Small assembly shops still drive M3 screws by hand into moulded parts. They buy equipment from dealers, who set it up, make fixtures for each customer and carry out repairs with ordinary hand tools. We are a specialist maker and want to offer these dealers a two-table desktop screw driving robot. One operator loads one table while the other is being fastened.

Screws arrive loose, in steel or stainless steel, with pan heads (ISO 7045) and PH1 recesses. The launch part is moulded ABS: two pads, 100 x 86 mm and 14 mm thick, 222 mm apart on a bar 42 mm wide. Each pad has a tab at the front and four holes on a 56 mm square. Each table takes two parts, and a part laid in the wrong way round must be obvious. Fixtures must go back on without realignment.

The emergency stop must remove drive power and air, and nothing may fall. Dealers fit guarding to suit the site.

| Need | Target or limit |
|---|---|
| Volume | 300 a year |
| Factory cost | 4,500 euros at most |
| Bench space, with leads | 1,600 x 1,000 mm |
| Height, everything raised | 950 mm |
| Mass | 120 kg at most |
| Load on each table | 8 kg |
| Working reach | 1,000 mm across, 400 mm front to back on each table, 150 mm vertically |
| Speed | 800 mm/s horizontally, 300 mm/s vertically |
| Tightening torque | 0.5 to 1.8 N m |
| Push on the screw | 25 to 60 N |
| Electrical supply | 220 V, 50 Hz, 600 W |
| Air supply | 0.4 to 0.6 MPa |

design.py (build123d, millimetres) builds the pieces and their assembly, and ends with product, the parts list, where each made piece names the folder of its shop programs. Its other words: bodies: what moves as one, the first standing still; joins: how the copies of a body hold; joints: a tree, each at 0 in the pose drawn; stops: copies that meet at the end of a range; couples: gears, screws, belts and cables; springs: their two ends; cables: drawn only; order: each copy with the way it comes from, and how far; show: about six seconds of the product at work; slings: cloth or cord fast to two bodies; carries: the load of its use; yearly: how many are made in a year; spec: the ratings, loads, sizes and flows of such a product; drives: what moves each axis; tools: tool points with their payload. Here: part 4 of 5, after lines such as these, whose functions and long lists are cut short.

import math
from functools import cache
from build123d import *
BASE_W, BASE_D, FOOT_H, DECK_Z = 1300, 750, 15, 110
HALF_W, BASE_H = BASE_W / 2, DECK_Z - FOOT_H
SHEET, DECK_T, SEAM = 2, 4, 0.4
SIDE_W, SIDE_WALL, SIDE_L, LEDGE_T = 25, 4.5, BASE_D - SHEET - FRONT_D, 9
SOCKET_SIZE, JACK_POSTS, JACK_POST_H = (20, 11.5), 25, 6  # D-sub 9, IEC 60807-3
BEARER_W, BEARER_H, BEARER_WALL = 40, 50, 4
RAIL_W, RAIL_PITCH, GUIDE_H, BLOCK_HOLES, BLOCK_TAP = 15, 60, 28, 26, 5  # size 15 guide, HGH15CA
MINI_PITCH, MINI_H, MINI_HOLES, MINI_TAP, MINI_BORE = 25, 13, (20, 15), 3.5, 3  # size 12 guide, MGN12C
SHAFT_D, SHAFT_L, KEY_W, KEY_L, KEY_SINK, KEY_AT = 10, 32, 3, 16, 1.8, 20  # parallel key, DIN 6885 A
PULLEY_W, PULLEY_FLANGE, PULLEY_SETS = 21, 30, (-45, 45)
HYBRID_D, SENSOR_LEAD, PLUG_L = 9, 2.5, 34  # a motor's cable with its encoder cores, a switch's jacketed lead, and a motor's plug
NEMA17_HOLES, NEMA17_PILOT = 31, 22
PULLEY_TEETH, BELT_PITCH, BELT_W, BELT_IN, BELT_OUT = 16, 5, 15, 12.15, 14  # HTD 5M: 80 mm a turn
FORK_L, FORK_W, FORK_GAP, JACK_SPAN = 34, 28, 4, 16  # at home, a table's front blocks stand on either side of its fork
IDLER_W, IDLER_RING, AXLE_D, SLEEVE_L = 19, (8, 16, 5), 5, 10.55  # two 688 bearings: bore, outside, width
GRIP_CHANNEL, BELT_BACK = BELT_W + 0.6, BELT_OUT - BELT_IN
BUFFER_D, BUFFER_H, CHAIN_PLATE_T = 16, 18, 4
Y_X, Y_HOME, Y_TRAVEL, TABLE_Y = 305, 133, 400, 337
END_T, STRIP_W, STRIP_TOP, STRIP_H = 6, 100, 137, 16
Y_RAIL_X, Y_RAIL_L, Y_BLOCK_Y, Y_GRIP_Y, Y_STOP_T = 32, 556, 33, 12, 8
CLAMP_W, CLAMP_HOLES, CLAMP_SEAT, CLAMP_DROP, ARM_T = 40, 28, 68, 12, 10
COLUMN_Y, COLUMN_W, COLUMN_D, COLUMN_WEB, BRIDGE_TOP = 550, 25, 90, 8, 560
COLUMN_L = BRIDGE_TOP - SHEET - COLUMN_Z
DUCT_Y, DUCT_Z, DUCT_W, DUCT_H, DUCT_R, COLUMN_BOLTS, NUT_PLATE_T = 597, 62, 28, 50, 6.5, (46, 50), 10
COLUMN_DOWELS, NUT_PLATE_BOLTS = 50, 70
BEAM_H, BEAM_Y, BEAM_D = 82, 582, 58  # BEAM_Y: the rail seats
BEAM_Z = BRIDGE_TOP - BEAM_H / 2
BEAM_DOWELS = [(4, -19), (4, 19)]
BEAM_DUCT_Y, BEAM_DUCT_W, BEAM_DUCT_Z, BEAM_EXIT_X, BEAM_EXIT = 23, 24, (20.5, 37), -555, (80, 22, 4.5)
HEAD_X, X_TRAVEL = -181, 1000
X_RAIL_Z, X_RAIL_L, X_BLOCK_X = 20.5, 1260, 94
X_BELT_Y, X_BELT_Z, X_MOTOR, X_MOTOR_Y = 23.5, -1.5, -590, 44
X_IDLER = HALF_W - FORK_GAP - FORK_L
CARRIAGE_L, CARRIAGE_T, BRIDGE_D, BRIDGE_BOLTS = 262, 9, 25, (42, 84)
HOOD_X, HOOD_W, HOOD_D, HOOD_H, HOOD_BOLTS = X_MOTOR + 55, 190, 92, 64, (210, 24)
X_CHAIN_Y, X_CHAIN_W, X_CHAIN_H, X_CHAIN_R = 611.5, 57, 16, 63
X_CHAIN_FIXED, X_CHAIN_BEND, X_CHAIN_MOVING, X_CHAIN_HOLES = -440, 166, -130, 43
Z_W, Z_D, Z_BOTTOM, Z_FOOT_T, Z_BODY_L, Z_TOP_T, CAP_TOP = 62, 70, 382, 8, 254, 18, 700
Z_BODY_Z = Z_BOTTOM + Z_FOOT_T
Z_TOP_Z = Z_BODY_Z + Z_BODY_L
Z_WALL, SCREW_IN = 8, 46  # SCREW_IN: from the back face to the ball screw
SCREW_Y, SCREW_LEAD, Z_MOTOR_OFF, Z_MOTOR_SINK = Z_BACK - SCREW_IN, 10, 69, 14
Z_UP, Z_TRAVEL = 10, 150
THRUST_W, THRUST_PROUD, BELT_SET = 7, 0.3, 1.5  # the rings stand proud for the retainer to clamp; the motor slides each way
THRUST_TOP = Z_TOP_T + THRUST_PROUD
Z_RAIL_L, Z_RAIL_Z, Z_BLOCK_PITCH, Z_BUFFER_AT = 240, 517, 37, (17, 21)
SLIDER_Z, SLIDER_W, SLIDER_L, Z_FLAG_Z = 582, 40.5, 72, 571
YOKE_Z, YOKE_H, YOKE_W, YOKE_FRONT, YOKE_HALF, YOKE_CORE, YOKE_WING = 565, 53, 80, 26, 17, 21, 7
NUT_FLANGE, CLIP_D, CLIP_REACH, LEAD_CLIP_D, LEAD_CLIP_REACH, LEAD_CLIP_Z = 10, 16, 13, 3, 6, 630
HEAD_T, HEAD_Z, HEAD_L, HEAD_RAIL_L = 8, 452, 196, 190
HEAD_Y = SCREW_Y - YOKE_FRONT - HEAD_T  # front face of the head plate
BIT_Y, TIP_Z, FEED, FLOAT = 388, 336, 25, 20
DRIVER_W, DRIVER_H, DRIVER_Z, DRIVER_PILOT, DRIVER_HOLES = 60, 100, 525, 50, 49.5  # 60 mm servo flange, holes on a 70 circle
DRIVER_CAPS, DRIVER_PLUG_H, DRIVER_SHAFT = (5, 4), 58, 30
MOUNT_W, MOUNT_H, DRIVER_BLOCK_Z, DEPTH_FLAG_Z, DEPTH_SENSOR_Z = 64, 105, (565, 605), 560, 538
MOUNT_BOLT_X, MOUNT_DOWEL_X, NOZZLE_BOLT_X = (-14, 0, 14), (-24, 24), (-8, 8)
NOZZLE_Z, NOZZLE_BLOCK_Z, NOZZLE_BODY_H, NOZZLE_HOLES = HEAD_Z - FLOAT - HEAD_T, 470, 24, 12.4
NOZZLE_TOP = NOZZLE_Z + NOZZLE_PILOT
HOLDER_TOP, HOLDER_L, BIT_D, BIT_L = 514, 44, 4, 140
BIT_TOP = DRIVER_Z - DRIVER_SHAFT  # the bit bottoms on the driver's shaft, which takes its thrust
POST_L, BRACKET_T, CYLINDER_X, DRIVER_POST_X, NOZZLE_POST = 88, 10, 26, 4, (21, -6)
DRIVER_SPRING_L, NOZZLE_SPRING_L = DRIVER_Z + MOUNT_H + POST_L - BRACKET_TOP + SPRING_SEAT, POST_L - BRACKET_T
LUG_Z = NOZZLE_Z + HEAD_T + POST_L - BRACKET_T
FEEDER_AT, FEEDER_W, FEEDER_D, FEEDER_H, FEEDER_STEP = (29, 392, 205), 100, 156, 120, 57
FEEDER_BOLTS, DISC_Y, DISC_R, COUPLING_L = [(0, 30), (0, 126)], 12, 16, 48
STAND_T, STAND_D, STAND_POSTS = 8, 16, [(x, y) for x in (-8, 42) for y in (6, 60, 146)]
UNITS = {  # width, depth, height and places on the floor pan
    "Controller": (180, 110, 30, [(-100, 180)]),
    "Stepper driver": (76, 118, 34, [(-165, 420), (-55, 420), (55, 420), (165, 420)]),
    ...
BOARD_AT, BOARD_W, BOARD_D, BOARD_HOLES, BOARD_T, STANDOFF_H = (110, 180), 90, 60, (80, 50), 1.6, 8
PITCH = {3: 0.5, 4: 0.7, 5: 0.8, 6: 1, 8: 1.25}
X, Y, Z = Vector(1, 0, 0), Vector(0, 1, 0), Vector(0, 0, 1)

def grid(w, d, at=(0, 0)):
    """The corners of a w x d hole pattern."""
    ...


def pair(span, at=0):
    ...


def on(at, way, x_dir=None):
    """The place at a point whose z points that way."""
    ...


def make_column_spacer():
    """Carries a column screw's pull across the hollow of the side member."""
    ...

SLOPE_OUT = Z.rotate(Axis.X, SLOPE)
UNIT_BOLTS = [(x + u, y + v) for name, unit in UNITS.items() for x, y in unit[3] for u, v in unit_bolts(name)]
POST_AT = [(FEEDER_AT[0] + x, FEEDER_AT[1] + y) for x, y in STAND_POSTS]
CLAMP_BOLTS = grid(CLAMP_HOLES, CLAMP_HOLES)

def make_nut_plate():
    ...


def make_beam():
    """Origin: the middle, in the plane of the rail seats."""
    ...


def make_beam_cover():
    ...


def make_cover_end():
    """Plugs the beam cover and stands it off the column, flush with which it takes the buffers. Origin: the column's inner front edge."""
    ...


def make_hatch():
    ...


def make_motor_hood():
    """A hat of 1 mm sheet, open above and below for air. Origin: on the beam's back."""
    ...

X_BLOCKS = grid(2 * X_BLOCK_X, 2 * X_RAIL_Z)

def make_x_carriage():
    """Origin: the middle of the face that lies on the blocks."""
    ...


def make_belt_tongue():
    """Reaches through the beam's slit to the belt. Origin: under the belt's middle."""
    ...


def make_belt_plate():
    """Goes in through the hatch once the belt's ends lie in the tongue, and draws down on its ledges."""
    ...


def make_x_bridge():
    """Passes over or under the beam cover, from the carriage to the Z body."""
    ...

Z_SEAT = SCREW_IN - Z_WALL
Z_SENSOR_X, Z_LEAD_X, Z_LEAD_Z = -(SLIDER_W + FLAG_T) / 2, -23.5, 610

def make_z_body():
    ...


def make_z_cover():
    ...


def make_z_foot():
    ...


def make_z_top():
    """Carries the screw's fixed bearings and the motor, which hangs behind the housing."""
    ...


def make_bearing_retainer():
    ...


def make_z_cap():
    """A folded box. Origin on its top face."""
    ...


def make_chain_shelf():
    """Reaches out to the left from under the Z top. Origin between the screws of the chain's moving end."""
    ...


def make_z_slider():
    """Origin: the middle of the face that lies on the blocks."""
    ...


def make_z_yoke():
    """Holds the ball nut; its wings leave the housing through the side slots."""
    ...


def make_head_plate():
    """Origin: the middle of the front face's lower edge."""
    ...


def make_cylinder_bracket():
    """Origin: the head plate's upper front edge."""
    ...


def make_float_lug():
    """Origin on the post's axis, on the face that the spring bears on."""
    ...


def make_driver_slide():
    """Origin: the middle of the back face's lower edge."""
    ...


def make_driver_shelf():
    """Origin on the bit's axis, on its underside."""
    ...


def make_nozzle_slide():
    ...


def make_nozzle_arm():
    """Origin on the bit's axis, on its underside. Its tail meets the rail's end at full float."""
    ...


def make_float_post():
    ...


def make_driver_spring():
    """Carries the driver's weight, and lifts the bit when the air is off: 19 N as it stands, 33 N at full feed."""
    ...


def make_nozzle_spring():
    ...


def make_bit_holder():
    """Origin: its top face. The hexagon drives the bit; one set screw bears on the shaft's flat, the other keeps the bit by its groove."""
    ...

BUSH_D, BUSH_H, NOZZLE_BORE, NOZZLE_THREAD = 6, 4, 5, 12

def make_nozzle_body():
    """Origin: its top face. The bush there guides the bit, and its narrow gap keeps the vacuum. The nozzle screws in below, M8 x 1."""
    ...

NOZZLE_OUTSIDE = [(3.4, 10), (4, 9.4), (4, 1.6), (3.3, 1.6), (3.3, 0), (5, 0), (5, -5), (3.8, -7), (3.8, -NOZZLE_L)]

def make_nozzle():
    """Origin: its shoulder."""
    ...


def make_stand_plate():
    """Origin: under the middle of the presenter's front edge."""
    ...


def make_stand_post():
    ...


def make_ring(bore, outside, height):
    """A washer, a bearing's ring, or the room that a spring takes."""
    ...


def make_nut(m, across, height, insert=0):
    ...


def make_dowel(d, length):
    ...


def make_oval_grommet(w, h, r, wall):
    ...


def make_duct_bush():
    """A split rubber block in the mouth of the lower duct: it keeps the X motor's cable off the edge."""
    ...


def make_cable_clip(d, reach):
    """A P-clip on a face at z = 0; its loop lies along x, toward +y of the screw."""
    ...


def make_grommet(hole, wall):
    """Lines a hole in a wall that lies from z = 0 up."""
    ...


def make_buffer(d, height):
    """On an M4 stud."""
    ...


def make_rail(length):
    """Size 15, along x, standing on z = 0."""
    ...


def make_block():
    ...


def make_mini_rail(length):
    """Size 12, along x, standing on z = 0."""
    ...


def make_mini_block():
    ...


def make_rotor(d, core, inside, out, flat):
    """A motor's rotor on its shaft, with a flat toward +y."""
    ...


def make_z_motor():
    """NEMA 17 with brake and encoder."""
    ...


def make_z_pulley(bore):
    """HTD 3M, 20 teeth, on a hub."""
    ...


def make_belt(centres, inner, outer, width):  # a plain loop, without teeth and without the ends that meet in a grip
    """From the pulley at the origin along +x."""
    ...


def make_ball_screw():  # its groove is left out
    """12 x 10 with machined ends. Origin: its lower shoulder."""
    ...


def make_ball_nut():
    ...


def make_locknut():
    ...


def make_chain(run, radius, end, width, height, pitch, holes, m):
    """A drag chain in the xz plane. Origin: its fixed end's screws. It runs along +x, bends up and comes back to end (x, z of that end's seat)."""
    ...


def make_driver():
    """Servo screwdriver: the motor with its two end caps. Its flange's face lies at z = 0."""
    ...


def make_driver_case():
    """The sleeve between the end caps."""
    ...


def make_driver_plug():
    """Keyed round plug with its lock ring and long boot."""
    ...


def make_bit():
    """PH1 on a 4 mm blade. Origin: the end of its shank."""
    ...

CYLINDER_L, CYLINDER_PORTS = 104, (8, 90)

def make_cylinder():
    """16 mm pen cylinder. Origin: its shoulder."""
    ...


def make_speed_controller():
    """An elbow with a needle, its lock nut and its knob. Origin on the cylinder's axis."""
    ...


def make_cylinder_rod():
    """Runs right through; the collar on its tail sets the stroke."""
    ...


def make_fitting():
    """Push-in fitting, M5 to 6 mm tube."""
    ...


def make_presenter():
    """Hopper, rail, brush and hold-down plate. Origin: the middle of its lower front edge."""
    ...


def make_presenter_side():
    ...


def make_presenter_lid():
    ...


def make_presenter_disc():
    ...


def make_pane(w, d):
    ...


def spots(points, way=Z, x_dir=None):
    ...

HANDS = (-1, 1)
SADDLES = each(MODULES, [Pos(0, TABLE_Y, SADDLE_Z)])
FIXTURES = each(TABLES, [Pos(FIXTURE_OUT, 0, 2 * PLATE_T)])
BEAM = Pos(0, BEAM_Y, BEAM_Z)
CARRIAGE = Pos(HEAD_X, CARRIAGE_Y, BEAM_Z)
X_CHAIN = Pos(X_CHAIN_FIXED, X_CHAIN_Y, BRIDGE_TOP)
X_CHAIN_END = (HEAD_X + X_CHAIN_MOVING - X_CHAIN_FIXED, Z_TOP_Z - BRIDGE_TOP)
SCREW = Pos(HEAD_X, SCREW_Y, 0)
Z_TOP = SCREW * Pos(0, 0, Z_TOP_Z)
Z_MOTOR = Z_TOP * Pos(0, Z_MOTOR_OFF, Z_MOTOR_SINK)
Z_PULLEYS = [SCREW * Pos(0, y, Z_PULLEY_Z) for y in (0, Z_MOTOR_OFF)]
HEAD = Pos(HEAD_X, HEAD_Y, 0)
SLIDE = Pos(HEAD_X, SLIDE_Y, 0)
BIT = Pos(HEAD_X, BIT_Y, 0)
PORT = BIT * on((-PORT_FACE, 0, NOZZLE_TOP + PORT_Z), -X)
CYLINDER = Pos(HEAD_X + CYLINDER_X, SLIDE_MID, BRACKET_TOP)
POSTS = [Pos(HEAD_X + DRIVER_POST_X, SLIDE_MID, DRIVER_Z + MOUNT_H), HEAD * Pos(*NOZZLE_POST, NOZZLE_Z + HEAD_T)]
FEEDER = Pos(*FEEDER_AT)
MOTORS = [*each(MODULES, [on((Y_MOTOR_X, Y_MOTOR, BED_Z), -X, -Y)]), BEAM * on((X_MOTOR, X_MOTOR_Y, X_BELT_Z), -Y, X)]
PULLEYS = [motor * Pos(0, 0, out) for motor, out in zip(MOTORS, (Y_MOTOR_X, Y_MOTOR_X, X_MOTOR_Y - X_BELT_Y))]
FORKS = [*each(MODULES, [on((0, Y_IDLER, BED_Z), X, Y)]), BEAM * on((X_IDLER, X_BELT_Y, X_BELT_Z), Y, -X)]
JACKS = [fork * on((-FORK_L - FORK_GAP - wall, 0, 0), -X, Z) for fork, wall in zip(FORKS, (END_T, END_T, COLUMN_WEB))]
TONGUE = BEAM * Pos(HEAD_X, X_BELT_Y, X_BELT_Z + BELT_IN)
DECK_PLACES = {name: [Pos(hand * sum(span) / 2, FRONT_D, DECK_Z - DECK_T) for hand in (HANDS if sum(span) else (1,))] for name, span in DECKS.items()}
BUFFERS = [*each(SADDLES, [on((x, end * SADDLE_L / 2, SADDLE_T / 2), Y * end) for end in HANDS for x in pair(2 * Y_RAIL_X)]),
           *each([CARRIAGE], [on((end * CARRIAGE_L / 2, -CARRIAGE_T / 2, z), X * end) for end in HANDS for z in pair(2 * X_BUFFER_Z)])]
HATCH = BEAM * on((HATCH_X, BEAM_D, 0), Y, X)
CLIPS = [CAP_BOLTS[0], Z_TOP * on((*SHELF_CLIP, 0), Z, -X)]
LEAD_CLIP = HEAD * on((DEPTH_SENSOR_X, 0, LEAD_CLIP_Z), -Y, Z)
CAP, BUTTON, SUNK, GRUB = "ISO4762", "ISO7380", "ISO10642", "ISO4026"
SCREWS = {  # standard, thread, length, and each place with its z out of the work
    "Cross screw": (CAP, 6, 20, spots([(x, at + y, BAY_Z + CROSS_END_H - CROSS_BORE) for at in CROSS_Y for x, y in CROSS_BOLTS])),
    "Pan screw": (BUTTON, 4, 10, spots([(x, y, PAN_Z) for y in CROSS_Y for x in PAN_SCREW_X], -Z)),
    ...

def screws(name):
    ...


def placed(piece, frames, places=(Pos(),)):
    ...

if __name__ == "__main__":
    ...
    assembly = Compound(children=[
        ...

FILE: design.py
        *placed(make_nut_plate(), [on((hand * (HALF_W - SIDE_W), DUCT_Y, DUCT_Z), X * -hand, Y) for hand in HANDS]),  # Nut plate
        *placed(make_column_spacer(), [on((hand * (HALF_W - SIDE_W), y, z), X * hand) for hand in HANDS for y, z in grid(*COLUMN_BOLTS, (DUCT_Y, DUCT_Z))]),  # Column spacer
        *placed(make_dowel(6, 32), [on((hand * (HALF_W - SIDE_W), y, DUCT_Z), X * hand) for hand in HANDS for y in pair(COLUMN_DOWELS, DUCT_Y)]),  # Column dowel
        *placed(make_oval_grommet(DUCT_W, DUCT_H, DUCT_R, SIDE_WALL + NUT_PLATE_T), [on((hand * (HALF_W - SIDE_W + SIDE_WALL), DUCT_Y, DUCT_Z), X * -hand, Y) for hand in HANDS]),  # Duct grommet
        BEAM * make_beam(),  # Beam-1
        *placed(make_dowel(4, 16), [BEAM * on((hand * (HALF_W - 8), y, z), X * hand) for hand in HANDS for y, z in BEAM_DOWELS]),  # Beam dowel
        Pos(0, COLUMN_Y, BEAM_Z) * make_beam_cover(),  # Beam cover-1
        *placed(make_cover_end(), [on((hand * HALF_W, COLUMN_Y, BEAM_Z), Z * hand, X * hand) for hand in HANDS]),  # Cover end
        BEAM * Pos(HOOD_X, BEAM_D, X_BELT_Z) * make_motor_hood(),  # Motor hood-1
        *placed(make_rail(X_RAIL_L), [BEAM], spots([(0, 0, z) for z in pair(2 * X_RAIL_Z)], -Y, X)),  # X rail
        HATCH * make_hatch(),  # Hatch-1
        BEAM * Pos(BEAM_EXIT_X, BEAM_DUCT_Y, BEAM_H / 2 - 4) * make_oval_grommet(*BEAM_EXIT, 4),  # Beam grommet-1
        BEAM * Pos(HALF_W - 12, 0, 0) * make_duct_bush(),  # Cable grommet-1
        PULLEYS[2] * make_belt(X_IDLER - X_MOTOR, BELT_IN, BELT_OUT, BELT_W),  # X belt-1
        CARRIAGE * make_x_carriage(),  # X carriage-1
        *placed(make_block(), [CARRIAGE], spots([(x, GUIDE_H, z) for x, z in X_BLOCKS], -Y, X)),  # X block
        TONGUE * make_belt_tongue(),  # Belt tongue-1
        TONGUE * Pos(0, 0, BELT_BACK) * make_belt_plate(),  # Belt plate-1
        *placed(make_x_bridge(), [CARRIAGE * Pos(0, -CARRIAGE_T, z) for z in pair(BRIDGE_BOLTS[1])]),  # X bridge
        X_CHAIN * make_chain(X_CHAIN_BEND - X_CHAIN_FIXED, X_CHAIN_R, X_CHAIN_END, X_CHAIN_W, X_CHAIN_H, 20, X_CHAIN_HOLES, 3),  # X drag chain-1
        SCREW * Pos(0, 0, Z_BODY_Z) * make_z_body(),  # Z body-1
        SCREW * on((Z_LEAD_X, Z_SEAT, Z_LEAD_Z), Y) * make_grommet(6, Z_WALL),  # Z grommet-1
        SCREW * Pos(0, 0, Z_BODY_Z) * make_z_cover(),  # Z cover-1
        SCREW * Pos(0, 0, Z_BOTTOM) * make_z_foot(),  # Z foot-1
        Z_TOP * make_z_top(),  # Z top-1
        SCREW * Pos(0, 0, CAP_TOP) * make_z_cap(),  # Z cap-1
        *placed(make_cable_clip(CLIP_D, CLIP_REACH), CLIPS),  # Cable clip
        LEAD_CLIP * make_cable_clip(LEAD_CLIP_D, LEAD_CLIP_REACH),  # Lead clip-1
        Pos(HEAD_X + X_CHAIN_MOVING, X_CHAIN_Y, Z_TOP_Z - CHAIN_PLATE_T) * make_chain_shelf(),  # Chain shelf-1
        SCREW * on((0, Z_SEAT, Z_RAIL_Z), -Y, Z) * make_mini_rail(Z_RAIL_L),  # Z rail-1
        *placed(make_buffer(8, 15), [SCREW * on((*Z_BUFFER_AT, z), way) for z, way in ((Z_BODY_Z, Z), (Z_TOP_Z, -Z))]),  # Z buffer
        Z_MOTOR * make_z_motor(),  # Z motor-1
        Z_MOTOR * make_rotor(5, 18, 70, 24, 18),  # Z rotor-1
        Z_PULLEYS[0] * make_z_pulley(6),  # Screw pulley-1
        Z_PULLEYS[1] * make_z_pulley(5),  # Z motor pulley-1
        Z_PULLEYS[0] * on((0, 0, 12), Z, Y) * make_belt(Z_MOTOR_OFF, 9.15, 10.35, 9),  # Z belt-1
        SCREW * Pos(0, 0, Z_BODY_Z) * make_ball_screw(),  # Ball screw-1
        SCREW * Pos(0, 0, YOKE_Z) * make_ball_nut(),  # Ball nut-1
        *placed(make_ring(8, 12.5, THRUST_W), [Z_TOP * Pos(0, 0, THRUST_TOP - k * THRUST_W) for k in (2, 1)]),  # Thrust inner ring
        *placed(make_ring(12.56, 22, THRUST_W), [Z_TOP * Pos(0, 0, THRUST_TOP - k * THRUST_W) for k in (2, 1)]),  # Thrust outer ring
        SCREW * Pos(0, 0, Z_BODY_Z - 5) * make_ring(6, 8.9, 5),  # Foot inner ring-1
        SCREW * Pos(0, 0, Z_BODY_Z - 5) * make_ring(8.96, 15, 5),  # Foot outer ring-1

        Z_TOP * Pos(0, 0, THRUST_TOP) * make_bearing_retainer(),  # Bearing retainer-1
        Z_TOP * Pos(0, 0, THRUST_TOP) * make_locknut(),  # Locknut-1
        *placed(make_mini_block(), [SCREW], spots([(0, Z_SEAT, z) for z in pair(Z_BLOCK_PITCH, SLIDER_Z)], -Y, Z)),  # Z block
        SCREW * Pos(0, Z_SEAT - MINI_H, SLIDER_Z) * make_z_slider(),  # Z slider-1
        SCREW * Pos(0, 0, YOKE_Z) * make_z_yoke(),  # Z yoke-1
        HEAD * Pos(0, 0, HEAD_Z) * make_head_plate(),  # Head plate-1
        HEAD * on((0, 0, HEAD_Z + HEAD_RAIL_L / 2), -Y, Z) * make_mini_rail(HEAD_RAIL_L),  # Head rail-1
        *placed(make_mini_block(), [HEAD], spots([(0, 0, z) for z in (NOZZLE_BLOCK_Z, *DRIVER_BLOCK_Z)], -Y, Z)),  # Head block
        HEAD * Pos(0, 0, HEAD_Z + HEAD_L) * make_cylinder_bracket(),  # Cylinder bracket-1
        HEAD * Pos(*NOZZLE_POST, LUG_Z) * make_float_lug(),  # Float lug-1
        CYLINDER * make_cylinder(),  # Feed cylinder-1
        CYLINDER * make_cylinder_rod(),  # Feed rod-1
        *placed(make_speed_controller(), [CYLINDER * Pos(0, 0, z) for z in CYLINDER_PORTS]),  # Speed controller
        *placed(make_float_post(), POSTS),  # Float post
        POSTS[0] * Pos(0, 0, POST_L) * make_ring(4.3, 12, 1),  # Wide washer-1
        POSTS[1] * Pos(0, 0, POST_L) * make_ring(4.3, 9, 0.8),  # Post washer-1
        *placed(make_nut(4, 7, 3.2, 1.8), [post * Pos(0, 0, POST_L + washer) for post, washer in zip(POSTS, (1, 0.8))]),  # Post nut
        POSTS[0] * Pos(0, 0, POST_L - DRIVER_SPRING_L) * make_driver_spring(),  # Driver spring-1
        POSTS[1] * make_nozzle_spring(),  # Nozzle spring-1
        SLIDE * Pos(0, 0, DRIVER_Z) * make_driver_slide(),  # Driver slide-1
        BIT * Pos(0, 0, DRIVER_Z - HEAD_T) * make_driver_shelf(),  # Driver shelf-1
        *placed(make_dowel(3, 12), [SLIDE * Pos(x, -HEAD_T / 2, DRIVER_Z - 6) for x in MOUNT_DOWEL_X]),  # Shelf dowel
        BIT * Pos(0, 0, DRIVER_Z) * make_driver(),  # Driver-1
        BIT * Pos(0, 0, DRIVER_Z) * make_driver_case(),  # Driver case-1
        BIT * Pos(0, 0, DRIVER_Z + DRIVER_H) * make_driver_plug(),  # Driver plug-1
        BIT * Pos(0, 0, DRIVER_Z) * Rot(0, 180, 0) * make_rotor(14, 26, 60, DRIVER_SHAFT, 20),  # Driver rotor-1
        BIT * Pos(0, 0, HOLDER_TOP) * make_bit_holder(),  # Bit holder-1
        BIT * Pos(0, 0, BIT_TOP) * make_bit(),  # Bit-1
        SLIDE * Pos(0, 0, NOZZLE_Z + HEAD_T) * make_nozzle_slide(),  # Nozzle slide-1
        BIT * Pos(0, 0, NOZZLE_Z) * make_nozzle_arm(),  # Nozzle arm-1
        BIT * Pos(0, 0, NOZZLE_TOP) * make_nozzle_body(),  # Nozzle body-1
        BIT * Pos(0, 0, NOZZLE_TOP - BUSH_H) * make_ring(BIT_D + 0.04, BUSH_D, BUSH_H),  # Bit bush-1
        BIT * Pos(0, 0, NOZZLE_TOP - NOZZLE_BODY_H) * make_nozzle(),  # Nozzle-1
        PORT * make_fitting(),  # Vacuum fitting-1
        *placed(make_stand_post(), [Pos(x, y, DECK_Z) for x, y in POST_AT]),  # Stand post
        FEEDER * make_stand_plate(),  # Stand plate-1
        FEEDER * make_presenter(),  # Presenter-1
        *placed(make_presenter_side(), [FEEDER * Pos(x, 0, 0) for x in pair(FEEDER_W - 4)]),  # Presenter side
        FEEDER * Pos(0, 0, FEEDER_H) * make_presenter_lid(),  # Presenter lid-1
        FEEDER * on((21, FEEDER_STEP + 1, 98), -Y, X) * make_pane(38, 28),  # Presenter counter-1
        FEEDER * Pos(0, DISC_Y, FEEDER_STEP) * make_presenter_disc(),  # Presenter disc-1
        *screws("Cross screw"),  # Cross screw
        *screws("Pan screw"),  # Pan screw
        *screws("Unit screw"),  # Unit screw
        *screws("Earth screw"),  # Earth screw
        *screws("Rear earth screw"),  # Rear earth screw
        *screws("Side earth screw"),  # Side earth screw
        *screws("Front earth screw"),  # Front earth screw
        *screws("Board screw"),  # Board screw
        *screws("Front screw"),  # Front screw
        *screws("Front cap screw"),  # Front cap screw
        *screws("Rear screw"),  # Rear screw
        *screws("Fan screw"),  # Fan screw
        *screws("Inlet screw"),  # Inlet screw
        *screws("Bearer screw"),  # Bearer screw
        *screws("Deck screw"),  # Deck screw
        *screws("Pillar screw"),  # Pillar screw
        *screws("Bed screw"),  # Bed screw
        *screws("Y rail screw"),  # Y rail screw
        *screws("Y block screw"),  # Y block screw
        *screws("Y grip screw"),  # Y grip screw
        *screws("Y plate screw"),  # Y plate screw
        *screws("Y stop screw"),  # Y stop screw
        *screws("Y bracket screw"),  # Y bracket screw
        *screws("Y cover screw"),  # Y cover screw
        *screws("Motor screw"),  # Motor screw
        *screws("Pulley screw"),  # Pulley screw
        *screws("Jack screw"),  # Jack screw
        *screws("Jack lock screw"),  # Jack lock screw
        *screws("Sensor screw"),  # Sensor screw
        *screws("Flag screw"),  # Flag screw
        *screws("Table screw"),  # Table screw
        *screws("Fixture screw"),  # Fixture screw
        *screws("Nest screw"),  # Nest screw
        *screws("Clamp screw"),  # Clamp screw
        *screws("Tab screw"),  # Tab screw
        *screws("Y chain screw"),  # Y chain screw
        *screws("Nut plate screw"),  # Nut plate screw
        *screws("Column screw"),  # Column screw
        *screws("Beam screw"),  # Beam screw
        *screws("Column cap screw"),  # Column cap screw
        *screws("Beam cover screw"),  # Beam cover screw
        *screws("Hood screw"),  # Hood screw
        *screws("Hatch screw"),  # Hatch screw
        *screws("X rail screw"),  # X rail screw
        *screws("X block screw"),  # X block screw
        *screws("Tongue screw"),  # Tongue screw
        *screws("X grip screw"),  # X grip screw
        *screws("X chain screw"),  # X chain screw
        *screws("Bridge screw"),  # Bridge screw
        *screws("Z rail screw"),  # Z rail screw
        *screws("Z block screw"),  # Z block screw
        *screws("Yoke screw"),  # Yoke screw
        *screws("Ball nut screw"),  # Ball nut screw
        *screws("Z foot screw"),  # Z foot screw
        *screws("Z cover foot screw"),  # Z cover foot screw
        *screws("Z top screw"),  # Z top screw
        *screws("Z cover top screw"),  # Z cover top screw
        *screws("Retainer screw"),  # Retainer screw
        *screws("Z motor screw"),  # Z motor screw
        *screws("Z pulley screw"),  # Z pulley screw
        *screws("Cap screw"),  # Cap screw
        *screws("Shelf clip screw"),  # Shelf clip screw
        *screws("Shelf screw"),  # Shelf screw
        *screws("Head screw"),  # Head screw
        *screws("Head rail screw"),  # Head rail screw
        *screws("Lead clip screw"),  # Lead clip screw
        *screws("Lug screw"),  # Lug screw
        *screws("Bracket screw"),  # Bracket screw
        *screws("Driver block screw"),  # Driver block screw
        *screws("Driver shelf screw"),  # Driver shelf screw
        *screws("Driver screw"),  # Driver screw
        *screws("Holder screw"),  # Holder screw
        *screws("Bit screw"),  # Bit screw
        *screws("Nozzle block screw"),  # Nozzle block screw
        *screws("Nozzle arm screw"),  # Nozzle arm screw
        *screws("Nozzle body screw"),  # Nozzle body screw
        *screws("Post foot screw"),  # Post foot screw
        *screws("Post top screw"),  # Post top screw
        *screws("Presenter screw"),  # Presenter screw
    ])


# ================================================================ The product
def of(name, count=0, part=0, parts=1):
    """The names of a piece's copies, or of one of equal parts of them. Screws are counted by their places."""
    count = count or len(SCREWS[name][3])
    return [f"{name}-{k + 1}" for k in range(count * part // parts, count * (part + 1) // parts)]


def nth(k, *names):
    return [f"{name}-{k + 1}" for name in names]


def every(*names):
    return [copy for name in names for copy in (of(name) if name in SCREWS else nth(0, name))]


def put(copies, way, travel):
    return {"put": [copies] if isinstance(copies, str) else copies, "from": way, "travel": travel}


def drive(name, part=0, parts=1):
    """The steps that drive those screws, one for each direction."""
    ways = {}
    for copy in of(name, 0, part, parts):
        at = SCREWS[name][3][int(copy.rpartition("-")[2]) - 1]
        ways.setdefault(tuple(round(v, 3) + 0 for v in at.z_axis.direction), []).append(copy)
    return [put(copies, way, SCREWS[name][2] + 2) for way, copies in ways.items()]


def group(name, first, *steps):
    return {"group": name, "steps": [{"put": [first] if isinstance(first, str) else first}, *steps]}


def axis_of(place):
    return place.z_axis.direction


def hinge(name, carrier, place):
    return {"name": name, "type": "hinge", "on": carrier, "moves": name, "at": place.position, "axis": axis_of(place)}


def slide(name, carrier, moves, place, way, low, high):
    return {"name": name, "type": "slide", "on": carrier, "moves": moves, "at": place.position, "axis": way, "range": [low, high]}


def thread(m, start, end, male=False, pitch=None):
    return {"male": male, "d": m, "pitch": pitch or PITCH[m], "from": start, "to": end}


def tapped_in(points, m, z0, z1):
    return [thread(m, [x, y, z0], [x, y, z1]) for x, y in points]


def made(material, finish, *names):
    return {name: {"folder": name.lower().replace(" ", "_"), "material": material, "finish": finish} for name in names}


def bought(name, finish, grams, threads=None, **more):
    return {"bought": name, "finish": finish, "grams": grams, **({"threads": threads} if threads else {}), **more}


SILVER, GREY, CREAM, BLACK = "aluminium", "#cfd1d2 paint", "#efe4c8 plastic", "black plastic"
STEPPER = "closed-loop stepper motor NEMA 23, 2.2 N m, 4 A, 1000-line encoder, keyed 10 mm shaft on 6200 bearings"
Z_STEPPER = "closed-loop stepper motor NEMA 17, 0.7 N m, 2 A, 1000-line encoder, 24 V power-off brake"
Y_GUIDE, X_GUIDE = f"linear guide HGH15CA, rail {Y_RAIL_L}", f"linear guide HGH15CA, rail {X_RAIL_L}"
Z_GUIDE, HEAD_GUIDE = f"linear guide MGN12C, rail {Z_RAIL_L}", f"linear guide MGN12C, rail {HEAD_RAIL_L}"
BALL_SCREW, SERVO = "ball screw 12 x 10 with flange nut", "servo screwdriver 48 V DC 200 W, 60 mm frame, 0.5 to 1.8 N m, with encoder"
PEN_CYLINDER, SWING_CLAMP = "air cylinder 16 x 25, adjustable stroke, with speed controllers", "pneumatic swing clamp cylinder, bore 25, 90 degrees, stroke 15, with speed controllers"
PRESENTER, TEACH = "rotary-disc screw presenter M3 with its gear motor, 24 V 0.8 A", "teach pendant with 320 x 240 LCD"
BLOCK_THREADS = tapped_in(grid(BLOCK_HOLES, BLOCK_HOLES), 4, GUIDE_H, GUIDE_H - BLOCK_TAP)
MINI_THREADS = tapped_in(grid(*MINI_HOLES[::-1]), 3, MINI_H, MINI_H - MINI_TAP)
PANEL_THREAD = [thread(16, [0, 0, 0], [0, 0, -12], True, 1)]
PANEL_NUT = bought("panel nut M16 x 1", "steel", 3, [thread(16, [0, 0, 0], [0, 0, 3], pitch=1)])

PIECES = {
    **made("aluminium 6063-T6", SILVER, "Right side", "Left side", "Deck bearer", "Y bed", "Y cover", "Saddle", "Right column", "Left column", "Beam", "Beam cover", "Z body", "Z cover"),
    **made("aluminium 6063-T6", GREY, "Front member"),
    **made("aluminium 6061-T6", SILVER, "Cross member", "Idler fork", "Belt grip", "Belt block", "Y front plate", "Y stop plate", "Y rear plate", "Y motor bracket", "Clamp arm", "Cover end",
           "X carriage", "Belt tongue", "X bridge", "Z foot", "Z top", "Z slider", "Z yoke", "Head plate", "Cylinder bracket", "Float lug", "Driver slide", "Driver shelf",
           "Nozzle slide", "Nozzle arm", "Stand plate", "Stand post"),
    **made("aluminium 6061-T6", "black anodised", "Table plate", "Fixture plate"),
    **made("aluminium 5052-H32", GREY, "Middle deck", "Inner deck", "Outer deck"),
    **made("aluminium 5052-H32", SILVER, "Column strip", "Floor pan"),
    **made("steel DC01", GREY, "Rear panel"),
    **made("mild steel S235", "zinc steel", "Nut plate"),
    **made("stainless steel 304", "stainless steel", "Front cap", "Column cap", "Flag", "Chain tab", "Chain shelf", "Bearing retainer", "Z cap", "Motor hood", "Hatch", "Column spacer", "Belt plate"),
    **made("stainless steel 303", "stainless steel", "Bit holder", "Nozzle body", "Idler sleeve"),
    **made("stainless steel 420", "stainless steel", "Float post", "Nozzle"),
    **made("PA6", CREAM, "Nest", "Rest"),
    **made("spring steel", "steel", "Driver spring", "Nozzle spring"),
    **made("FR4", "green plastic", "Stop board"),
    **{name: {"bought": f"{standard} M{m}x{length}", "finish": "stainless steel" if standard in (BUTTON, SUNK) else "blackened steel"} for name, (standard, m, length, _) in SCREWS.items()},
    **{name: {"bought": size} for name, size in {
        "Clinch nut": "CLINCH M4", "Standoff": f"STANDOFF M3x{STANDOFF_H}", "Idler axle": f"ISO2338 {AXLE_D}x{FORK_W}", "Table dowel": "ISO2338 6x20", "Beam dowel": "ISO2338 4x16",
        "Idler inner ring": "BEARING 688", "Idler outer ring": "BEARING 688", "Foot inner ring": "BEARING 696", "Foot outer ring": "BEARING 696",
        "Clamp nut": "ISO4032 M8", "Post washer": "ISO7089 M4", "Post nut": "ISO10511 M4", "Earth nut": "ISO10511 M4", "Fan nut": "ISO10511 M4", "Inlet nut": "ISO10511 M3",
        "Shelf dowel": "ISO2338 3x12", "Bed dowel": "ISO2338 4x16", "Nest dowel": "ISO2338 6x20", "Column dowel": "ISO2338 6x32", "Earth stud": "STUD M4x12"}.items()},
    "Foot": bought("rubber machine foot 40 x 15 with M8 stud", "black rubber", 35, [thread(8, [0, 0, 0], [0, 0, 8], True)]),
    "Buffer": bought("urethane rubber buffer 16 x 18, 85 Shore A, with M4 stud", "black rubber", 6, [thread(4, [0, 0, 0], [0, 0, -6], True)]),
    "Z buffer": bought("rubber buffer 8 x 15 with M4 stud", "black rubber", 2, [thread(4, [0, 0, 0], [0, 0, -6], True)]),
    "Pillar": bought("hexagon spacer M4 x 50, male and female", "zinc steel", 21, [thread(4, [0, 0, 0], [0, 0, -8], True), thread(4, [0, 0, BEARER_H], [0, 0, BEARER_H - 10])]),
    **{name: bought(f"nylon cable clamp, P-clip {d} mm", BLACK, 1, material="PA6") for name, d in (("Cable clip", CLIP_D), ("Lead clip", LEAD_CLIP_D))},
    **{f"{name} grommet": bought("rubber grommet strip, cut to the window", "black rubber", grams, material="rubber NBR") for name, grams in (("Beam", 2), ("Duct", 4))},
    **{f"{name} grommet": bought(f"rubber grommet for a {hole} mm hole in a {wall} mm wall", "black rubber", 1, material="rubber NBR")
       for name, hole, wall in (("Y", 6, END_T), ("X", 6, COLUMN_WEB), ("Z", 6, Z_WALL), ("Deck", 16, DECK_T))},
    "Cable grommet": bought(f"split rubber grommet block for a {HYBRID_D} mm cable", "black rubber", 5, material="rubber NBR"),
    "Idler": bought("toothed idler pulley HTD 5M, 16 teeth, 15 wide, flanged, bored for two 688 bearings", SILVER, 14),
    "Shaft key": bought("parallel key DIN 6885 A 3 x 3 x 16", "steel", 1),
    "Y rail": bought(Y_GUIDE, "steel", 780), "Y block": bought(Y_GUIDE, "steel", 180, BLOCK_THREADS),
    "X rail": bought(X_GUIDE, "steel", 1810), "X block": bought(X_GUIDE, "steel", 180, BLOCK_THREADS),
    "Z rail": bought(Z_GUIDE, "steel", 156), "Z block": bought(Z_GUIDE, "steel", 34, MINI_THREADS),
    "Head rail": bought(HEAD_GUIDE, "steel", 124), "Head block": bought(HEAD_GUIDE, "steel", 34, MINI_THREADS),
    "Stepper": bought(STEPPER, "black paint", 950), "Stepper rotor": bought(STEPPER, "steel", 250),
    "Z motor": bought(Z_STEPPER, "black paint", 560, tapped_in(grid(NEMA17_HOLES, NEMA17_HOLES), 3, 0, -5)), "Z rotor": bought(Z_STEPPER, "steel", 90),
    "Pulley": bought("timing pulley HTD 5M, 16 teeth, 15 wide, bore 10 with keyway", SILVER, 20,
                     [thread(4, *[Y.rotate(Axis.Z, angle) * r for r in (SHAFT_D / 2, 10)]) for angle in PULLEY_SETS]),
    "Screw pulley": bought("timing pulley HTD 3M, 20 teeth, 9 wide, bore 6", SILVER, 10, [thread(3, [0, 3, 3], [0, 8, 3])]),
    "Z motor pulley": bought("timing pulley HTD 3M, 20 teeth, 9 wide, bore 5", SILVER, 10, [thread(3, [0, 2.5, 3], [0, 8, 3])]),
    "Y belt": bought("open timing belt HTD 5M, 15 wide, steel cords, cut to 248 teeth", "black rubber", 75, material="TPU"),
    "X belt": bought("open timing belt HTD 5M, 15 wide, steel cords, cut to 497 teeth", "black rubber", 150, material="TPU"),
    "Z belt": bought("timing belt HTD 198-3M-9", "black rubber", 5, material="rubber CR"),
    "Ball screw": bought(BALL_SCREW, "steel", 230, [thread(8, [0, 0, Z_BODY_L + THRUST_TOP - 1], [0, 0, Z_BODY_L + THRUST_TOP + 6.5], True, 1)]),
    "Ball nut": bought(BALL_SCREW, "steel", 125),
    "Locknut": bought("bearing locknut M8 x 1", "blackened steel", 4, [thread(8, [0, 0, 0], [0, 0, 6], pitch=1)]),
    "Thrust inner ring": bought("angular contact ball bearing 708, 8 x 22 x 7", "steel", 4),
    "Thrust outer ring": bought("angular contact ball bearing 708, 8 x 22 x 7", "steel", 8),
    "X drag chain": bought("drag chain 13 x 50, R63, nylon, with dividers, pivoting end brackets with strain-relief combs", BLACK, 470, material="PA6"),
    "Y drag chain": bought("drag chain 11 x 17, R28, nylon, end brackets with strain-relief combs", BLACK, 120, material="PA6"),
    "Sensor": bought("slotted optical switch, 5 mm slot, 24 V, with plug", BLACK, 3),
    "Driver": bought(SERVO, "black paint", 790, tapped_in(grid(DRIVER_HOLES, DRIVER_HOLES), 4, 0, 10)), "Driver rotor": bought(SERVO, "steel", 200),
    "Driver case": bought(SERVO, "#5b9442 paint", 110), "Driver plug": bought(SERVO, BLACK, 15),
    "Bit": bought(f"screwdriver bit PH1, shank E 6.3, ground blade 4, {BIT_L} long, hardened tool steel", "steel", 18),
    "Bit bush": bought("oil-filled sintered bronze bush 4 x 6 x 4", "brass", 0.5),
    "Wide washer": bought("large washer 4.3 x 12 x 1, DIN 9021", "steel", 0.8),
    "Feed cylinder": bought(PEN_CYLINDER, "stainless steel", 75, [thread(10, [0, 0, 0], [0, 0, -8], True, 1)]), "Speed controller": bought(PEN_CYLINDER, BLACK, 5),
    "Feed rod": bought(PEN_CYLINDER, "steel", 55, [thread(5, [0, 0, -28], [0, 0, -36], True)]),
    "Vacuum fitting": bought("push-in fitting M5, 6 mm tube", BLACK, 4, [thread(5, [0, 0, 0], [0, 0, -4], True)]),
    "Swing clamp": bought(SWING_CLAMP, "dark grey paint", 200, tapped_in(CLAMP_BOLTS, 5, 0, 12)),
    "Clamp rod": bought(SWING_CLAMP, "steel", 60, [thread(8, [0, 0, CLAMP_SEAT + 6], [0, 0, CLAMP_SEAT + 20], True)]),
    "Workpiece": bought("the customer's moulded part", "#2b2d30 plastic", 220, material="ABS", prop=True),
    "Presenter": bought(PRESENTER, "stainless steel", 2200, tapped_in(FEEDER_BOLTS, 4, 0, 10)), "Presenter side": bought(PRESENTER, BLACK, 60),
    "Presenter lid": bought(PRESENTER, "stainless steel", 60), "Presenter counter": bought(PRESENTER, "#4d6a80 plastic", 5), "Presenter disc": bought(PRESENTER, "steel", 35),
    "Pendant": bought(TEACH, "#26272a plastic", 400), "Pendant keys": bought(TEACH, "#3f8fd2 plastic", 10), "Pendant display": bought(TEACH, "#62645f plastic", 30),
    "Pendant plug": bought("D-sub 9 plug of the pendant's lead", BLACK, 20), "Ferrite": bought("ferrite sleeve of the pendant's lead", BLACK, 18),
    "Pendant socket": bought("D-sub 9 socket with flange", "steel", 7), "USB port": bought("USB A socket, snap-in for panels of 1 to 2.5", "grey plastic", 8, material="PA6"),
    "Jack post": bought("D-sub jack post M3", "steel", 1, [thread(3, [0, 0, 0], [0, 0, -6], True), thread(3, [0, 0, JACK_POST_H], [0, 0, 1])]),
    "Thumb screw": bought("D-sub thumb screw M3", "steel", 3, [thread(3, [0, 0, -11], [0, 0, -16], True)]),
    "Lead coupling": bought("four-pole in-line plug and socket of the presenter's lead", BLACK, 14),
    "Power switch": bought("rocker switch, two-pole, 250 V 16 A, snap-in for panels of 0.8 to 3", BLACK, 15, material="PA6"),
    "Button": bought("metal push button 16 mm, 24 V", "stainless steel", 14, PANEL_THREAD), "Button nut": PANEL_NUT, "Panel nut": PANEL_NUT,
    "Stop button": bought("emergency stop button 22 mm, latching", "#d8403a plastic", 35, [thread(22, [0, 0, 0], [0, 0, -14], True, 1)]),
    "Stop contacts": bought("clip-on carrier with two positive-opening NC contact blocks", BLACK, 30, material="PA6"),
    "Stop button ring": bought("panel ring nut M22 x 1", BLACK, 2, [thread(22, [0, 0, 0], [0, 0, 5], pitch=1)]),
    "Keypad": bought("self-adhesive membrane keypad", "#2c4f73 plastic", 12),
    "Mains inlet": bought("IEC C14 inlet with filter and 6.3 A fuse, 250 V", BLACK, 50),
    "Round plug": bought("GX16 socket and plug", "chrome", 22, PANEL_THREAD), "Buzzer": bought("panel buzzer 16 mm, 24 V", "#7a1a1a plastic", 12, PANEL_THREAD),
    "Regulator": bought("filter-regulator with gauge, 0.05 to 0.7 MPa", "grey plastic", 110, PANEL_THREAD),
    "Fan": bought("fan 60 x 20, 24 V 2 W", BLACK, 50),
    "Earth lug": bought("toothed ring terminal M4 for the earth wire", "brass", 1),
    "Controller": bought("four-axis motion controller, 24 V, 100 programs of 400 points", "dark grey paint", 520),
    "Stepper driver": bought("closed-loop stepper driver 24 to 70 V, 7 A peak", "black paint", 280),
    "Spindle drive": bought("servo screwdriver drive 48 V DC 200 W", "dark grey paint", 800),
    "Motor supply": bought("enclosed power supply 48 V 350 W", SILVER, 700),
    "Logic supply": bought("enclosed power supply 24 V 100 W", SILVER, 340),
    "Brake chopper": bought("shunt clamp 52 V with its 50 W resistor", SILVER, 150),
    "Safety relay": bought("two-channel safety relay 24 V, three force-guided contacts 6 A, monitored reset and feedback loop", "#e0c020 plastic", 190),
    "Contactor": bought("contactor 250 V AC 9 A, 60 V DC 20 A, 24 V coil with suppressor, mirror contact", "grey plastic", 220),
    "Earth bar": bought("earth terminal block, ten ways", "#7fae2a plastic", 60),
    "Dump valve": bought("3/2 soft-start and dump valve, 24 V, exhausts when off", SILVER, 180),
    "Feed regulator": bought("miniature regulator with reverse flow, set to 0.3 MPa", "grey plastic", 60),
    "Valve block": bought("manifold with four 5/2 solenoid valves, 24 V", SILVER, 420),
    "Ejector": bought("vacuum ejector with filter and vacuum switch", "grey plastic", 110),
}
PIECES["Float post"]["threads"] = [thread(4, [0, 0, -1.3], [0, 0, -8], True), thread(4, [0, 0, POST_L + 1.3], [0, 0, POST_L + 8], True)]
PIECES["Driver slide"]["threads"] = tapped_in([(DRIVER_POST_X, -HEAD_T / 2)], 4, MOUNT_H, MOUNT_H - 10)
PIECES["Nozzle arm"]["threads"] = tapped_in([(NOZZLE_POST[0], HEAD_Y + NOZZLE_POST[1] - BIT_Y)], 4, HEAD_T, 0)
PIECES["Nozzle"]["threads"] = [thread(8, [0, 0, 1.6], [0, 0, NOZZLE_OUTSIDE[0][1]], True, 1)]
PIECES["Nozzle body"]["threads"] = [thread(8, [0, 0, -NOZZLE_BODY_H], [0, 0, NOZZLE_THREAD - NOZZLE_BODY_H], pitch=1)]

AXES, SIDES, DECK_COPIES = ("Y1", "Y2", "X"), ("Left side-1", "Right side-1"), [copy for name, places in DECK_PLACES.items() for copy in of(name, len(places))]
# The belts run with their pulleys, but as plain loops they stay on the body that carries those
BODIES = {
    "frame": ["Floor pan-1"],
    **{f"table {k + 1}": [*nth(k, "Saddle", "Belt block", "Belt grip", "Flag", "Table plate", "Fixture plate", "Swing clamp", "Chain tab"), *of("Flag screw", 0, k, 5),
                          *[copy for name, count in (("Y block", 8), ("Nest", 8), ("Rest", 4), ("Workpiece", 4), ("Table dowel", 4), ("Nest dowel", 16)) for copy in of(name, count, k, 2)], *of("Buffer", 12, k, 3),
                          *[copy for name in ("Y block screw", "Y grip screw", "Table screw", "Fixture screw", "Nest screw", "Clamp screw", "Tab screw") for copy in of(name, 0, k, 2)],
                          *of("Y chain screw", 0, 2 * k + 1, 4)] for k in (0, 1)},
    **{f"clamp {k + 1}": nth(k, "Clamp rod", "Clamp arm", "Clamp nut") for k in (0, 1)},
    **{f"{axis} rotor": [*nth(k, "Stepper rotor", "Shaft key", "Pulley"), *of("Pulley screw", 0, k, 3)] for k, axis in enumerate(AXES)},
    **{f"{axis} idler": [*nth(k, "Idler"), *of("Idler outer ring", 6, k, 3)] for k, axis in enumerate(AXES)},
    "carriage": [*every("X carriage", "Belt tongue", "Z body", "Z cover", "Z foot", "Z top", "Z cap", "Chain shelf", "Z rail", "Z grommet", "Z motor", "Z belt", "Foot outer ring", "Bearing retainer",
                        "X block screw", "Tongue screw", "X grip screw", "Bridge screw", "Z rail screw", "Z foot screw", "Z cover foot screw", "Z top screw", "Z cover top screw",
                        "Retainer screw", "Z motor screw", "Cap screw", "Shelf screw", "Shelf clip screw"),
                 *of("X block", 4), *of("X bridge", 2), *of("Z buffer", 2), *of("Cable clip", 2), *of("Thrust outer ring", 2), *of("Buffer", 12, 2, 3), "Belt plate-1", "Flag-3", "Sensor-4",
                 *of("Flag screw", 0, 2, 5), *of("Sensor screw", 0, 3, 5), *of("X chain screw", 0, 1, 2)],
    "Z rotor": ["Z rotor-1", "Z motor pulley-1", "Z pulley screw-2"],
    "Z screw": [*every("Ball screw", "Screw pulley", "Locknut", "Foot inner ring"), *of("Thrust inner ring", 2), "Z pulley screw-1"],
    "head": [*every("Ball nut", "Z slider", "Z yoke", "Head plate", "Head rail", "Cylinder bracket", "Float lug", "Feed cylinder", "Driver spring", "Nozzle spring",
                    "Z block screw", "Yoke screw", "Ball nut screw", "Head screw", "Head rail screw", "Lead clip", "Lead clip screw", "Lug screw", "Bracket screw"),
             *of("Z block", 2), *of("Speed controller", 2), "Flag-4", "Sensor-5", *of("Flag screw", 0, 3, 5), *of("Sensor screw", 0, 4, 5)],
    "driver": [*every("Driver slide", "Driver shelf", "Driver", "Driver case", "Driver plug", "Feed rod", "Float post", "Wide washer", "Post nut", "Driver block screw", "Driver shelf screw", "Driver screw"),
               *of("Shelf dowel", 2), "Head block-2", "Head block-3", "Flag-5", *of("Flag screw", 0, 4, 5)],
    "spindle": every("Driver rotor", "Bit holder", "Bit", "Holder screw", "Bit screw"),
    "nozzle": [*every("Head block", "Nozzle slide", "Nozzle arm", "Nozzle body", "Bit bush", "Nozzle", "Vacuum fitting", "Post washer", "Nozzle block screw", "Nozzle arm screw", "Nozzle body screw"),
               *nth(1, "Float post", "Post nut")],
    "separator": ["Presenter disc-1"],
}

JOINTS = [
    *[slide(AXES[k], "frame", f"table {k + 1}", SADDLES[k], Y, Y_HOME - TABLE_Y, Y_HOME + Y_TRAVEL - TABLE_Y) for k in (0, 1)],
    slide("X", "frame", "carriage", CARRIAGE, X, *pair(X_TRAVEL, -HEAD_X)),
    slide("Z", "carriage", "head", SCREW * Pos(0, Z_SEAT, SLIDER_Z), Z, Z_UP - Z_TRAVEL, Z_UP),
    slide("feed", "head", "driver", HEAD * Pos(0, 0, DRIVER_BLOCK_Z[0]), Z, -FEED, 0),
    slide("float", "head", "nozzle", HEAD * Pos(0, 0, NOZZLE_BLOCK_Z), Z, 0, FLOAT),
    hinge("spindle", "driver", BIT * on((0, 0, DRIVER_Z), -Z)),
    *[hinge(f"{axis} rotor", "frame", motor) for axis, motor in zip(AXES, MOTORS)],
    *[hinge(f"{axis} idler", "frame", fork) for axis, fork in zip(AXES, FORKS)],
    hinge("Z screw", "carriage", Z_TOP),
    hinge("Z rotor", "carriage", Z_MOTOR),
    hinge("separator", "frame", FEEDER * Pos(0, DISC_Y, FEEDER_STEP)),
    *[{"name": f"clamp {k + 1}", "type": "screw", "on": f"table {k + 1}", "moves": f"clamp {k + 1}", "at": FIXTURES[k].position, "axis": Z,
       "pitch": 4 * CLAMP_DROP, "range": [-90, 0]} for k in (0, 1)],
]

BELT_RATIO = 360 / (PULLEY_TEETH * BELT_PITCH)  # degrees of the motor to a millimetre
BELTS, GRIPS = ("Y belt-1", "Y belt-2", "X belt-1"), ("Belt grip-1", "Belt grip-2", "Belt tongue-1")
COUPLES = [
    *[{"follows": f"{axis} rotor", "drive": axis, "ratio": sense * BELT_RATIO, "between": [f"Pulley-{k + 1}", GRIPS[k]], "belt": BELTS[k]} for k, (axis, sense) in enumerate(zip(AXES, (1, 1, -1)))],
    *[{"follows": f"{axis} idler", "drive": f"{axis} rotor", "between": nth(k, "Idler", "Pulley"), "belt": BELTS[k]} for k, axis in enumerate(AXES)],
    {"follows": "Z screw", "drive": "Z", "ratio": -360 / SCREW_LEAD, "between": ["Ball screw-1", "Ball nut-1"], "unit": True},
    {"follows": "Z rotor", "drive": "Z screw", "between": ["Z motor pulley-1", "Screw pulley-1"], "belt": "Z belt-1"},
]

JOINS = [
    *[[copy, "Floor pan-1", "press"] for copy in of("Clinch nut", len(UNIT_BOLTS) + 1) + of("Standoff", 4)],
    *[[f"Idler axle-{k + 1}", f"Idler fork-{k + 1}", "press"] for k in range(3)],
    *[[ring, f"Idler-{k + 1}", "press"] for k in range(3) for ring in of("Idler outer ring", 6, k, 3)],
    *[[dowel, f"Table plate-{k + 1}", "press"] for k in (0, 1) for dowel in of("Table dowel", 4, k, 2)],
    *[[dowel, f"Fixture plate-{k + 1}", "press"] for k in (0, 1) for dowel in of("Nest dowel", 16, k, 2)],
    *[[dowel, f"Cross member-{k}", "press"] for dowel, k in zip(of("Bed dowel", 4), (1, 3, 1, 3))],
    *[[dowel, side, "press"] for k, side in enumerate(SIDES) for dowel in of("Column dowel", 4, k, 2)],
    *[[dowel, "Beam-1", "press"] for dowel in of("Beam dowel", 4)], ["Cable grommet-1", "Beam-1", "press"],
    *[[dowel, "Driver slide-1", "press"] for dowel in of("Shelf dowel", 2)], ["Bit bush-1", "Nozzle body-1", "press"],
    ["Foot inner ring-1", "Ball screw-1", "press"],  # the journal is k5, drawn at its nominal size
    *[[copy, "Right side-1", "snap"] for copy in every("Power switch", "USB port")], ["Stop contacts-1", "Stop button-1", "clamp"],
    *[[stud, deck, "press"] for stud, deck in zip(of("Earth stud", len(DECK_COPIES)), DECK_COPIES)],
    ["Keypad-1", "Front member-1", "glue"], ["Pendant-1", "Outer deck-2", "rests"],
    *[[f"Workpiece-{work}", f"Nest-{nest}", "rests"] for work, nests in enumerate(((2, 4), (1, 3), (5, 7), (6, 8)), 1) for nest in nests],
]


def belt_ends(k):
    """The motor with its pulley, and the idler in its fork, built aside."""
    shaft, axle, pull = axis_of(MOTORS[k]), axis_of(FORKS[k]), axis_of(JACKS[k])
    return [
        group(f"motor {k}", nth(k, "Stepper", "Stepper rotor"), put(nth(k, "Shaft key"), -Z, 35), put(nth(k, "Pulley"), shaft, 30), *drive("Pulley screw", k, 3)),
        group(f"idler {k}", nth(k, "Idler"), *[step for side, way in enumerate((-axle, axle)) for step in (
            put(nth(2 * k + side, "Idler inner ring", "Idler outer ring"), way, 10), put(nth(2 * k + side, "Idler sleeve"), way, 15))],
            put(nth(k, "Idler fork"), pull, 40), put(nth(k, "Idler axle"), axle, 35)),
    ]


def buffers(k):
    return [put(of("Buffer", 12, 2 * k + end, 6), axis_of(BUFFERS[4 * k + 2 * end]), 10) for end in (0, 1)]


def y_module(k):
    blocks = of("Y block", 8, k, 2)
    return [
        *belt_ends(k),
        group(f"saddle {k}", nth(k, "Saddle"), put(nth(k, "Belt block"), -Z, 40), put(nth(k, "Belt grip"), -Z, 40),
              *drive("Y grip screw", k, 2), put(nth(k, "Flag"), Z, 40), *drive("Flag screw", k, 5), *buffers(k)),
        group(f"front plate {k}", nth(k, "Y front plate"), put(nth(k, "Sensor", "Y grommet"), Y, 20), *drive("Sensor screw", k, 5)),
        group(f"Y module {k}", nth(k, "Y bed"), put(of("Y rail", 4, k, 2), Z, 50), *drive("Y rail screw", k, 2), put(blocks[::2], -Y, 320), put(blocks[1::2], Y, 320),
              put(f"@saddle {k}", Z, 50), *drive("Y block screw", k, 2), put(f"@idler {k}", Z, 50), put(f"@front plate {k}", -Y, 30), *drive("Y plate screw", k, 2),
              put(nth(k, "Y stop plate"), Y, 20), *drive("Y stop screw", k, 2), put(nth(k, "Y motor bracket"), Y, 20), *drive("Y bracket screw", k, 2),
              put(f"@motor {k}", X, 60), *drive("Motor screw", k, 3), {"put": nth(k, "Y belt"), "in_place": "threaded"}, *drive("Jack screw", k, 3), *drive("Jack lock screw", k, 3)),
        put(of("Bed dowel", 4, k, 2), Z, 15), put(f"@Y module {k}", Z, 100), *drive("Bed screw", k, 2),
    ]


def column_seat(k):
    """The nut plate is screwed to its side member, and shuts the spacers in."""
    inward = X * -HANDS[k]
    return [put(of("Column spacer", 8, k, 2), inward, 45), put(nth(k, "Nut plate"), inward, 45), *drive("Nut plate screw", k, 2), put(nth(k, "Duct grommet"), inward, 45)]


def earthed(k):
    """A deck with its stud and its wire's lug."""
    return group(f"deck {k}", DECK_COPIES[k], put(nth(k, "Earth stud"), Z, 15), put(nth(k + 4, "Earth lug"), -Z, 12), put(nth(k + 1, "Earth nut"), -Z, 12))


def table(k):
    return [
        put(nth(k, "Table plate"), Z, 40), *drive("Table screw", k, 2), put(of("Table dowel", 4, k, 2), Z, 20),
        group(f"fixture {k}", nth(k, "Fixture plate"), put(of("Nest dowel", 16, k, 2), Z, 15),
              put(of("Nest", 8, k, 2) + of("Rest", 4, k, 2), Z, 20), *drive("Nest screw", k, 2), put(nth(k, "Swing clamp", "Clamp rod"), Z, 50),
              *drive("Clamp screw", k, 2), put(nth(k, "Clamp arm"), Z, 40), put(nth(k, "Clamp nut"), Z, 15), put(nth(k, "Chain tab"), Z, 50), *drive("Tab screw", k, 2)),
        put(f"@fixture {k}", Z, 40), *drive("Fixture screw", k, 2),
    ]


# Screws on the moving links, set screws and studs take medium threadlocker.
# The nozzle arm's two screws get their torque once the bit stands in its bush and has centred the arm.
# A Y belt's grip stays slack on its screws until the belt has been threaded and its ends laid in
# The steel-cord belts don't stretch: each is jacked to 90 N a strand on the bench, and locked.
# The drag chains are laid in link by link round their cables
ORDER = [
    group("left side", SIDES[0], *column_seat(0)),
    group("right side", SIDES[1], *column_seat(1), put("Earth lug-3", -X, 25), *drive("Side earth screw")),
    group("base", "Floor pan-1", put(of("Clinch nut", len(UNIT_BOLTS) + 1) + of("Standoff", 4), -Z, 12), put(of("Cross member", 3), Z, 20), *drive("Pan screw"),
          put("@right side", X, 50), put("@left side", -X, 50), *drive("Cross screw"), put(of("Foot", 6), -Z, 12)),
    {"put": ["@base"]},
    *y_module(0), *y_module(1),
    group("front", "Front member-1", put("Earth lug-4", X, 80), *drive("Front earth screw"),
          put(of("Button", 7) + every("Stop button", "Keypad"), SLOPE_OUT, 40), put(of("Button nut", 7) + ["Stop button ring-1"], -SLOPE_OUT, 60),
          put("Stop contacts-1", -SLOPE_OUT, 40), put("Front cap-1", -X, 10), put("Front cap-2", X, 10), *drive("Front cap screw")),
    put("@front", -Y, 40), *drive("Front screw"),
    put([copy for name, unit in UNITS.items() for copy in of(name, len(unit[3]))] + every("Stop board", "Earth lug"), Z, 100), *drive("Unit screw"), *drive("Board screw"), *drive("Earth screw"),
    put(of("Pillar", 2), Z, 60), put(of("Deck bearer", 2), Z, 70), *drive("Bearer screw"), put(every("Power switch", "Pendant socket", "USB port"), X, 35), put(of("Jack post", 2), X, 10),
    *belt_ends(2),
    group("X slide", "X carriage-1", put("Belt tongue-1", Y, 40), *drive("Tongue screw"), put("Flag-3", Y, 40), *drive("Flag screw", 2, 5), *buffers(2)),
    group("left column", "Left column-1", put(["Sensor-3", "X grommet-1"], X, 20), *drive("Sensor screw", 2, 5)),
    group("bridge", "Beam-1", put(of("X rail", 2), -Y, 40), *drive("X rail screw"), put(of("X block", 4, 0, 2), -X, 420), put(of("X block", 4, 1, 2), X, 780),
          put("@X slide", -Y, 80), *drive("X block screw"), put("Beam grommet-1", Z, 10), put("Cable grommet-1", X, 30), put("@motor 2", Y, 60), *drive("Motor screw", 2, 3),
          put("@idler 2", X, 60), {"put": ["X belt-1"], "in_place": "threaded"}, {"put": ["Belt plate-1"], "path": [Z, Y * 60]}, *drive("X grip screw"),
          put("@left column", -X, 30), put("Right column-1", X, 30), *drive("Beam screw"),
          put(of("Beam dowel", 4, 0, 2), -X, 40), put(of("Beam dowel", 4, 1, 2), X, 40), *drive("Jack screw", 2, 3), *drive("Jack lock screw", 2, 3),
          put("Motor hood-1", Y, 100), *drive("Hood screw"), put("Hatch-1", Y, 10), *drive("Hatch screw"), put(of("Column cap", 4, 0, 2), -Z, 10), *drive("Column cap screw", 0, 2)),
    put("@bridge", Z, 140), *[put(of("Column dowel", 4, k, 2), X * hand, 55) for k, hand in enumerate(HANDS)], *drive("Column screw"),
    put(of("Column strip", 2), Z, COLUMN_L + 5), put(of("Column cap", 4, 1, 2), Z, 10), *drive("Column cap screw", 1, 2),
    put(of("Cover end", 2), -Y, 30), put("Beam cover-1", -Y, 40), *drive("Beam cover screw"),
    *[earthed(k) for k in range(len(DECK_COPIES))],
    group("stand", "Stand plate-1", put(of("Stand post", len(STAND_POSTS)), -Z, 20), *drive("Post top screw"),
          put(every("Presenter", "Presenter lid", "Presenter counter", "Presenter disc") + of("Presenter side", 2), Z, 20), *drive("Presenter screw"),
          put("@deck 0", -Z, 20), *drive("Post foot screw"), put(of("Deck grommet", 2), Z, 10)),
    put("@stand", Y, BASE_D), put("@deck 1", Y, BASE_D), put("@deck 2", Y, BASE_D), put("@deck 3", Z, 60), put("@deck 4", Z, 60), *[step for k in range(20) for step in drive("Deck screw", k, 20)],
    *drive("Pillar screw", 0, 2), *drive("Pillar screw", 1, 2),
    group("rear", "Rear panel-1", put(of("Round plug", 3) + every("Buzzer", "Regulator", "Mains inlet"), Y, 45), put(of("Panel nut", 5) + ["Fan-1", "Earth lug-2"] + of("Y rear plate", 2), -Y, 40),
          *drive("Inlet screw"), *drive("Fan screw"), *drive("Rear earth screw"), put(["Earth nut-1", *of("Fan nut", 4), *of("Inlet nut", 2)], -Y, 40), *drive("Rear screw", 1, 2)),
    put("@rear", Y, 50), *drive("Rear screw", 0, 2), put(of("Y cover", 2), Z, 50), *drive("Y cover screw"),
    *table(0), *table(1),
    put(of("X bridge", 2), -Y, 30),
    group("Z back", "Z body-1", put("Z rail-1", -Y, 50), *drive("Z rail screw"), put("Z grommet-1", Y, 15), put("Sensor-4", -Y, 50), *drive("Sensor screw", 3, 5)),
    put("@Z back", -Y, 30), *drive("Bridge screw"),
    group("Z slide", "Z slider-1", put(of("Z block", 2), Y, 20), *drive("Z block screw"), put("Flag-4", -X, 10), *drive("Flag screw", 3, 5)),
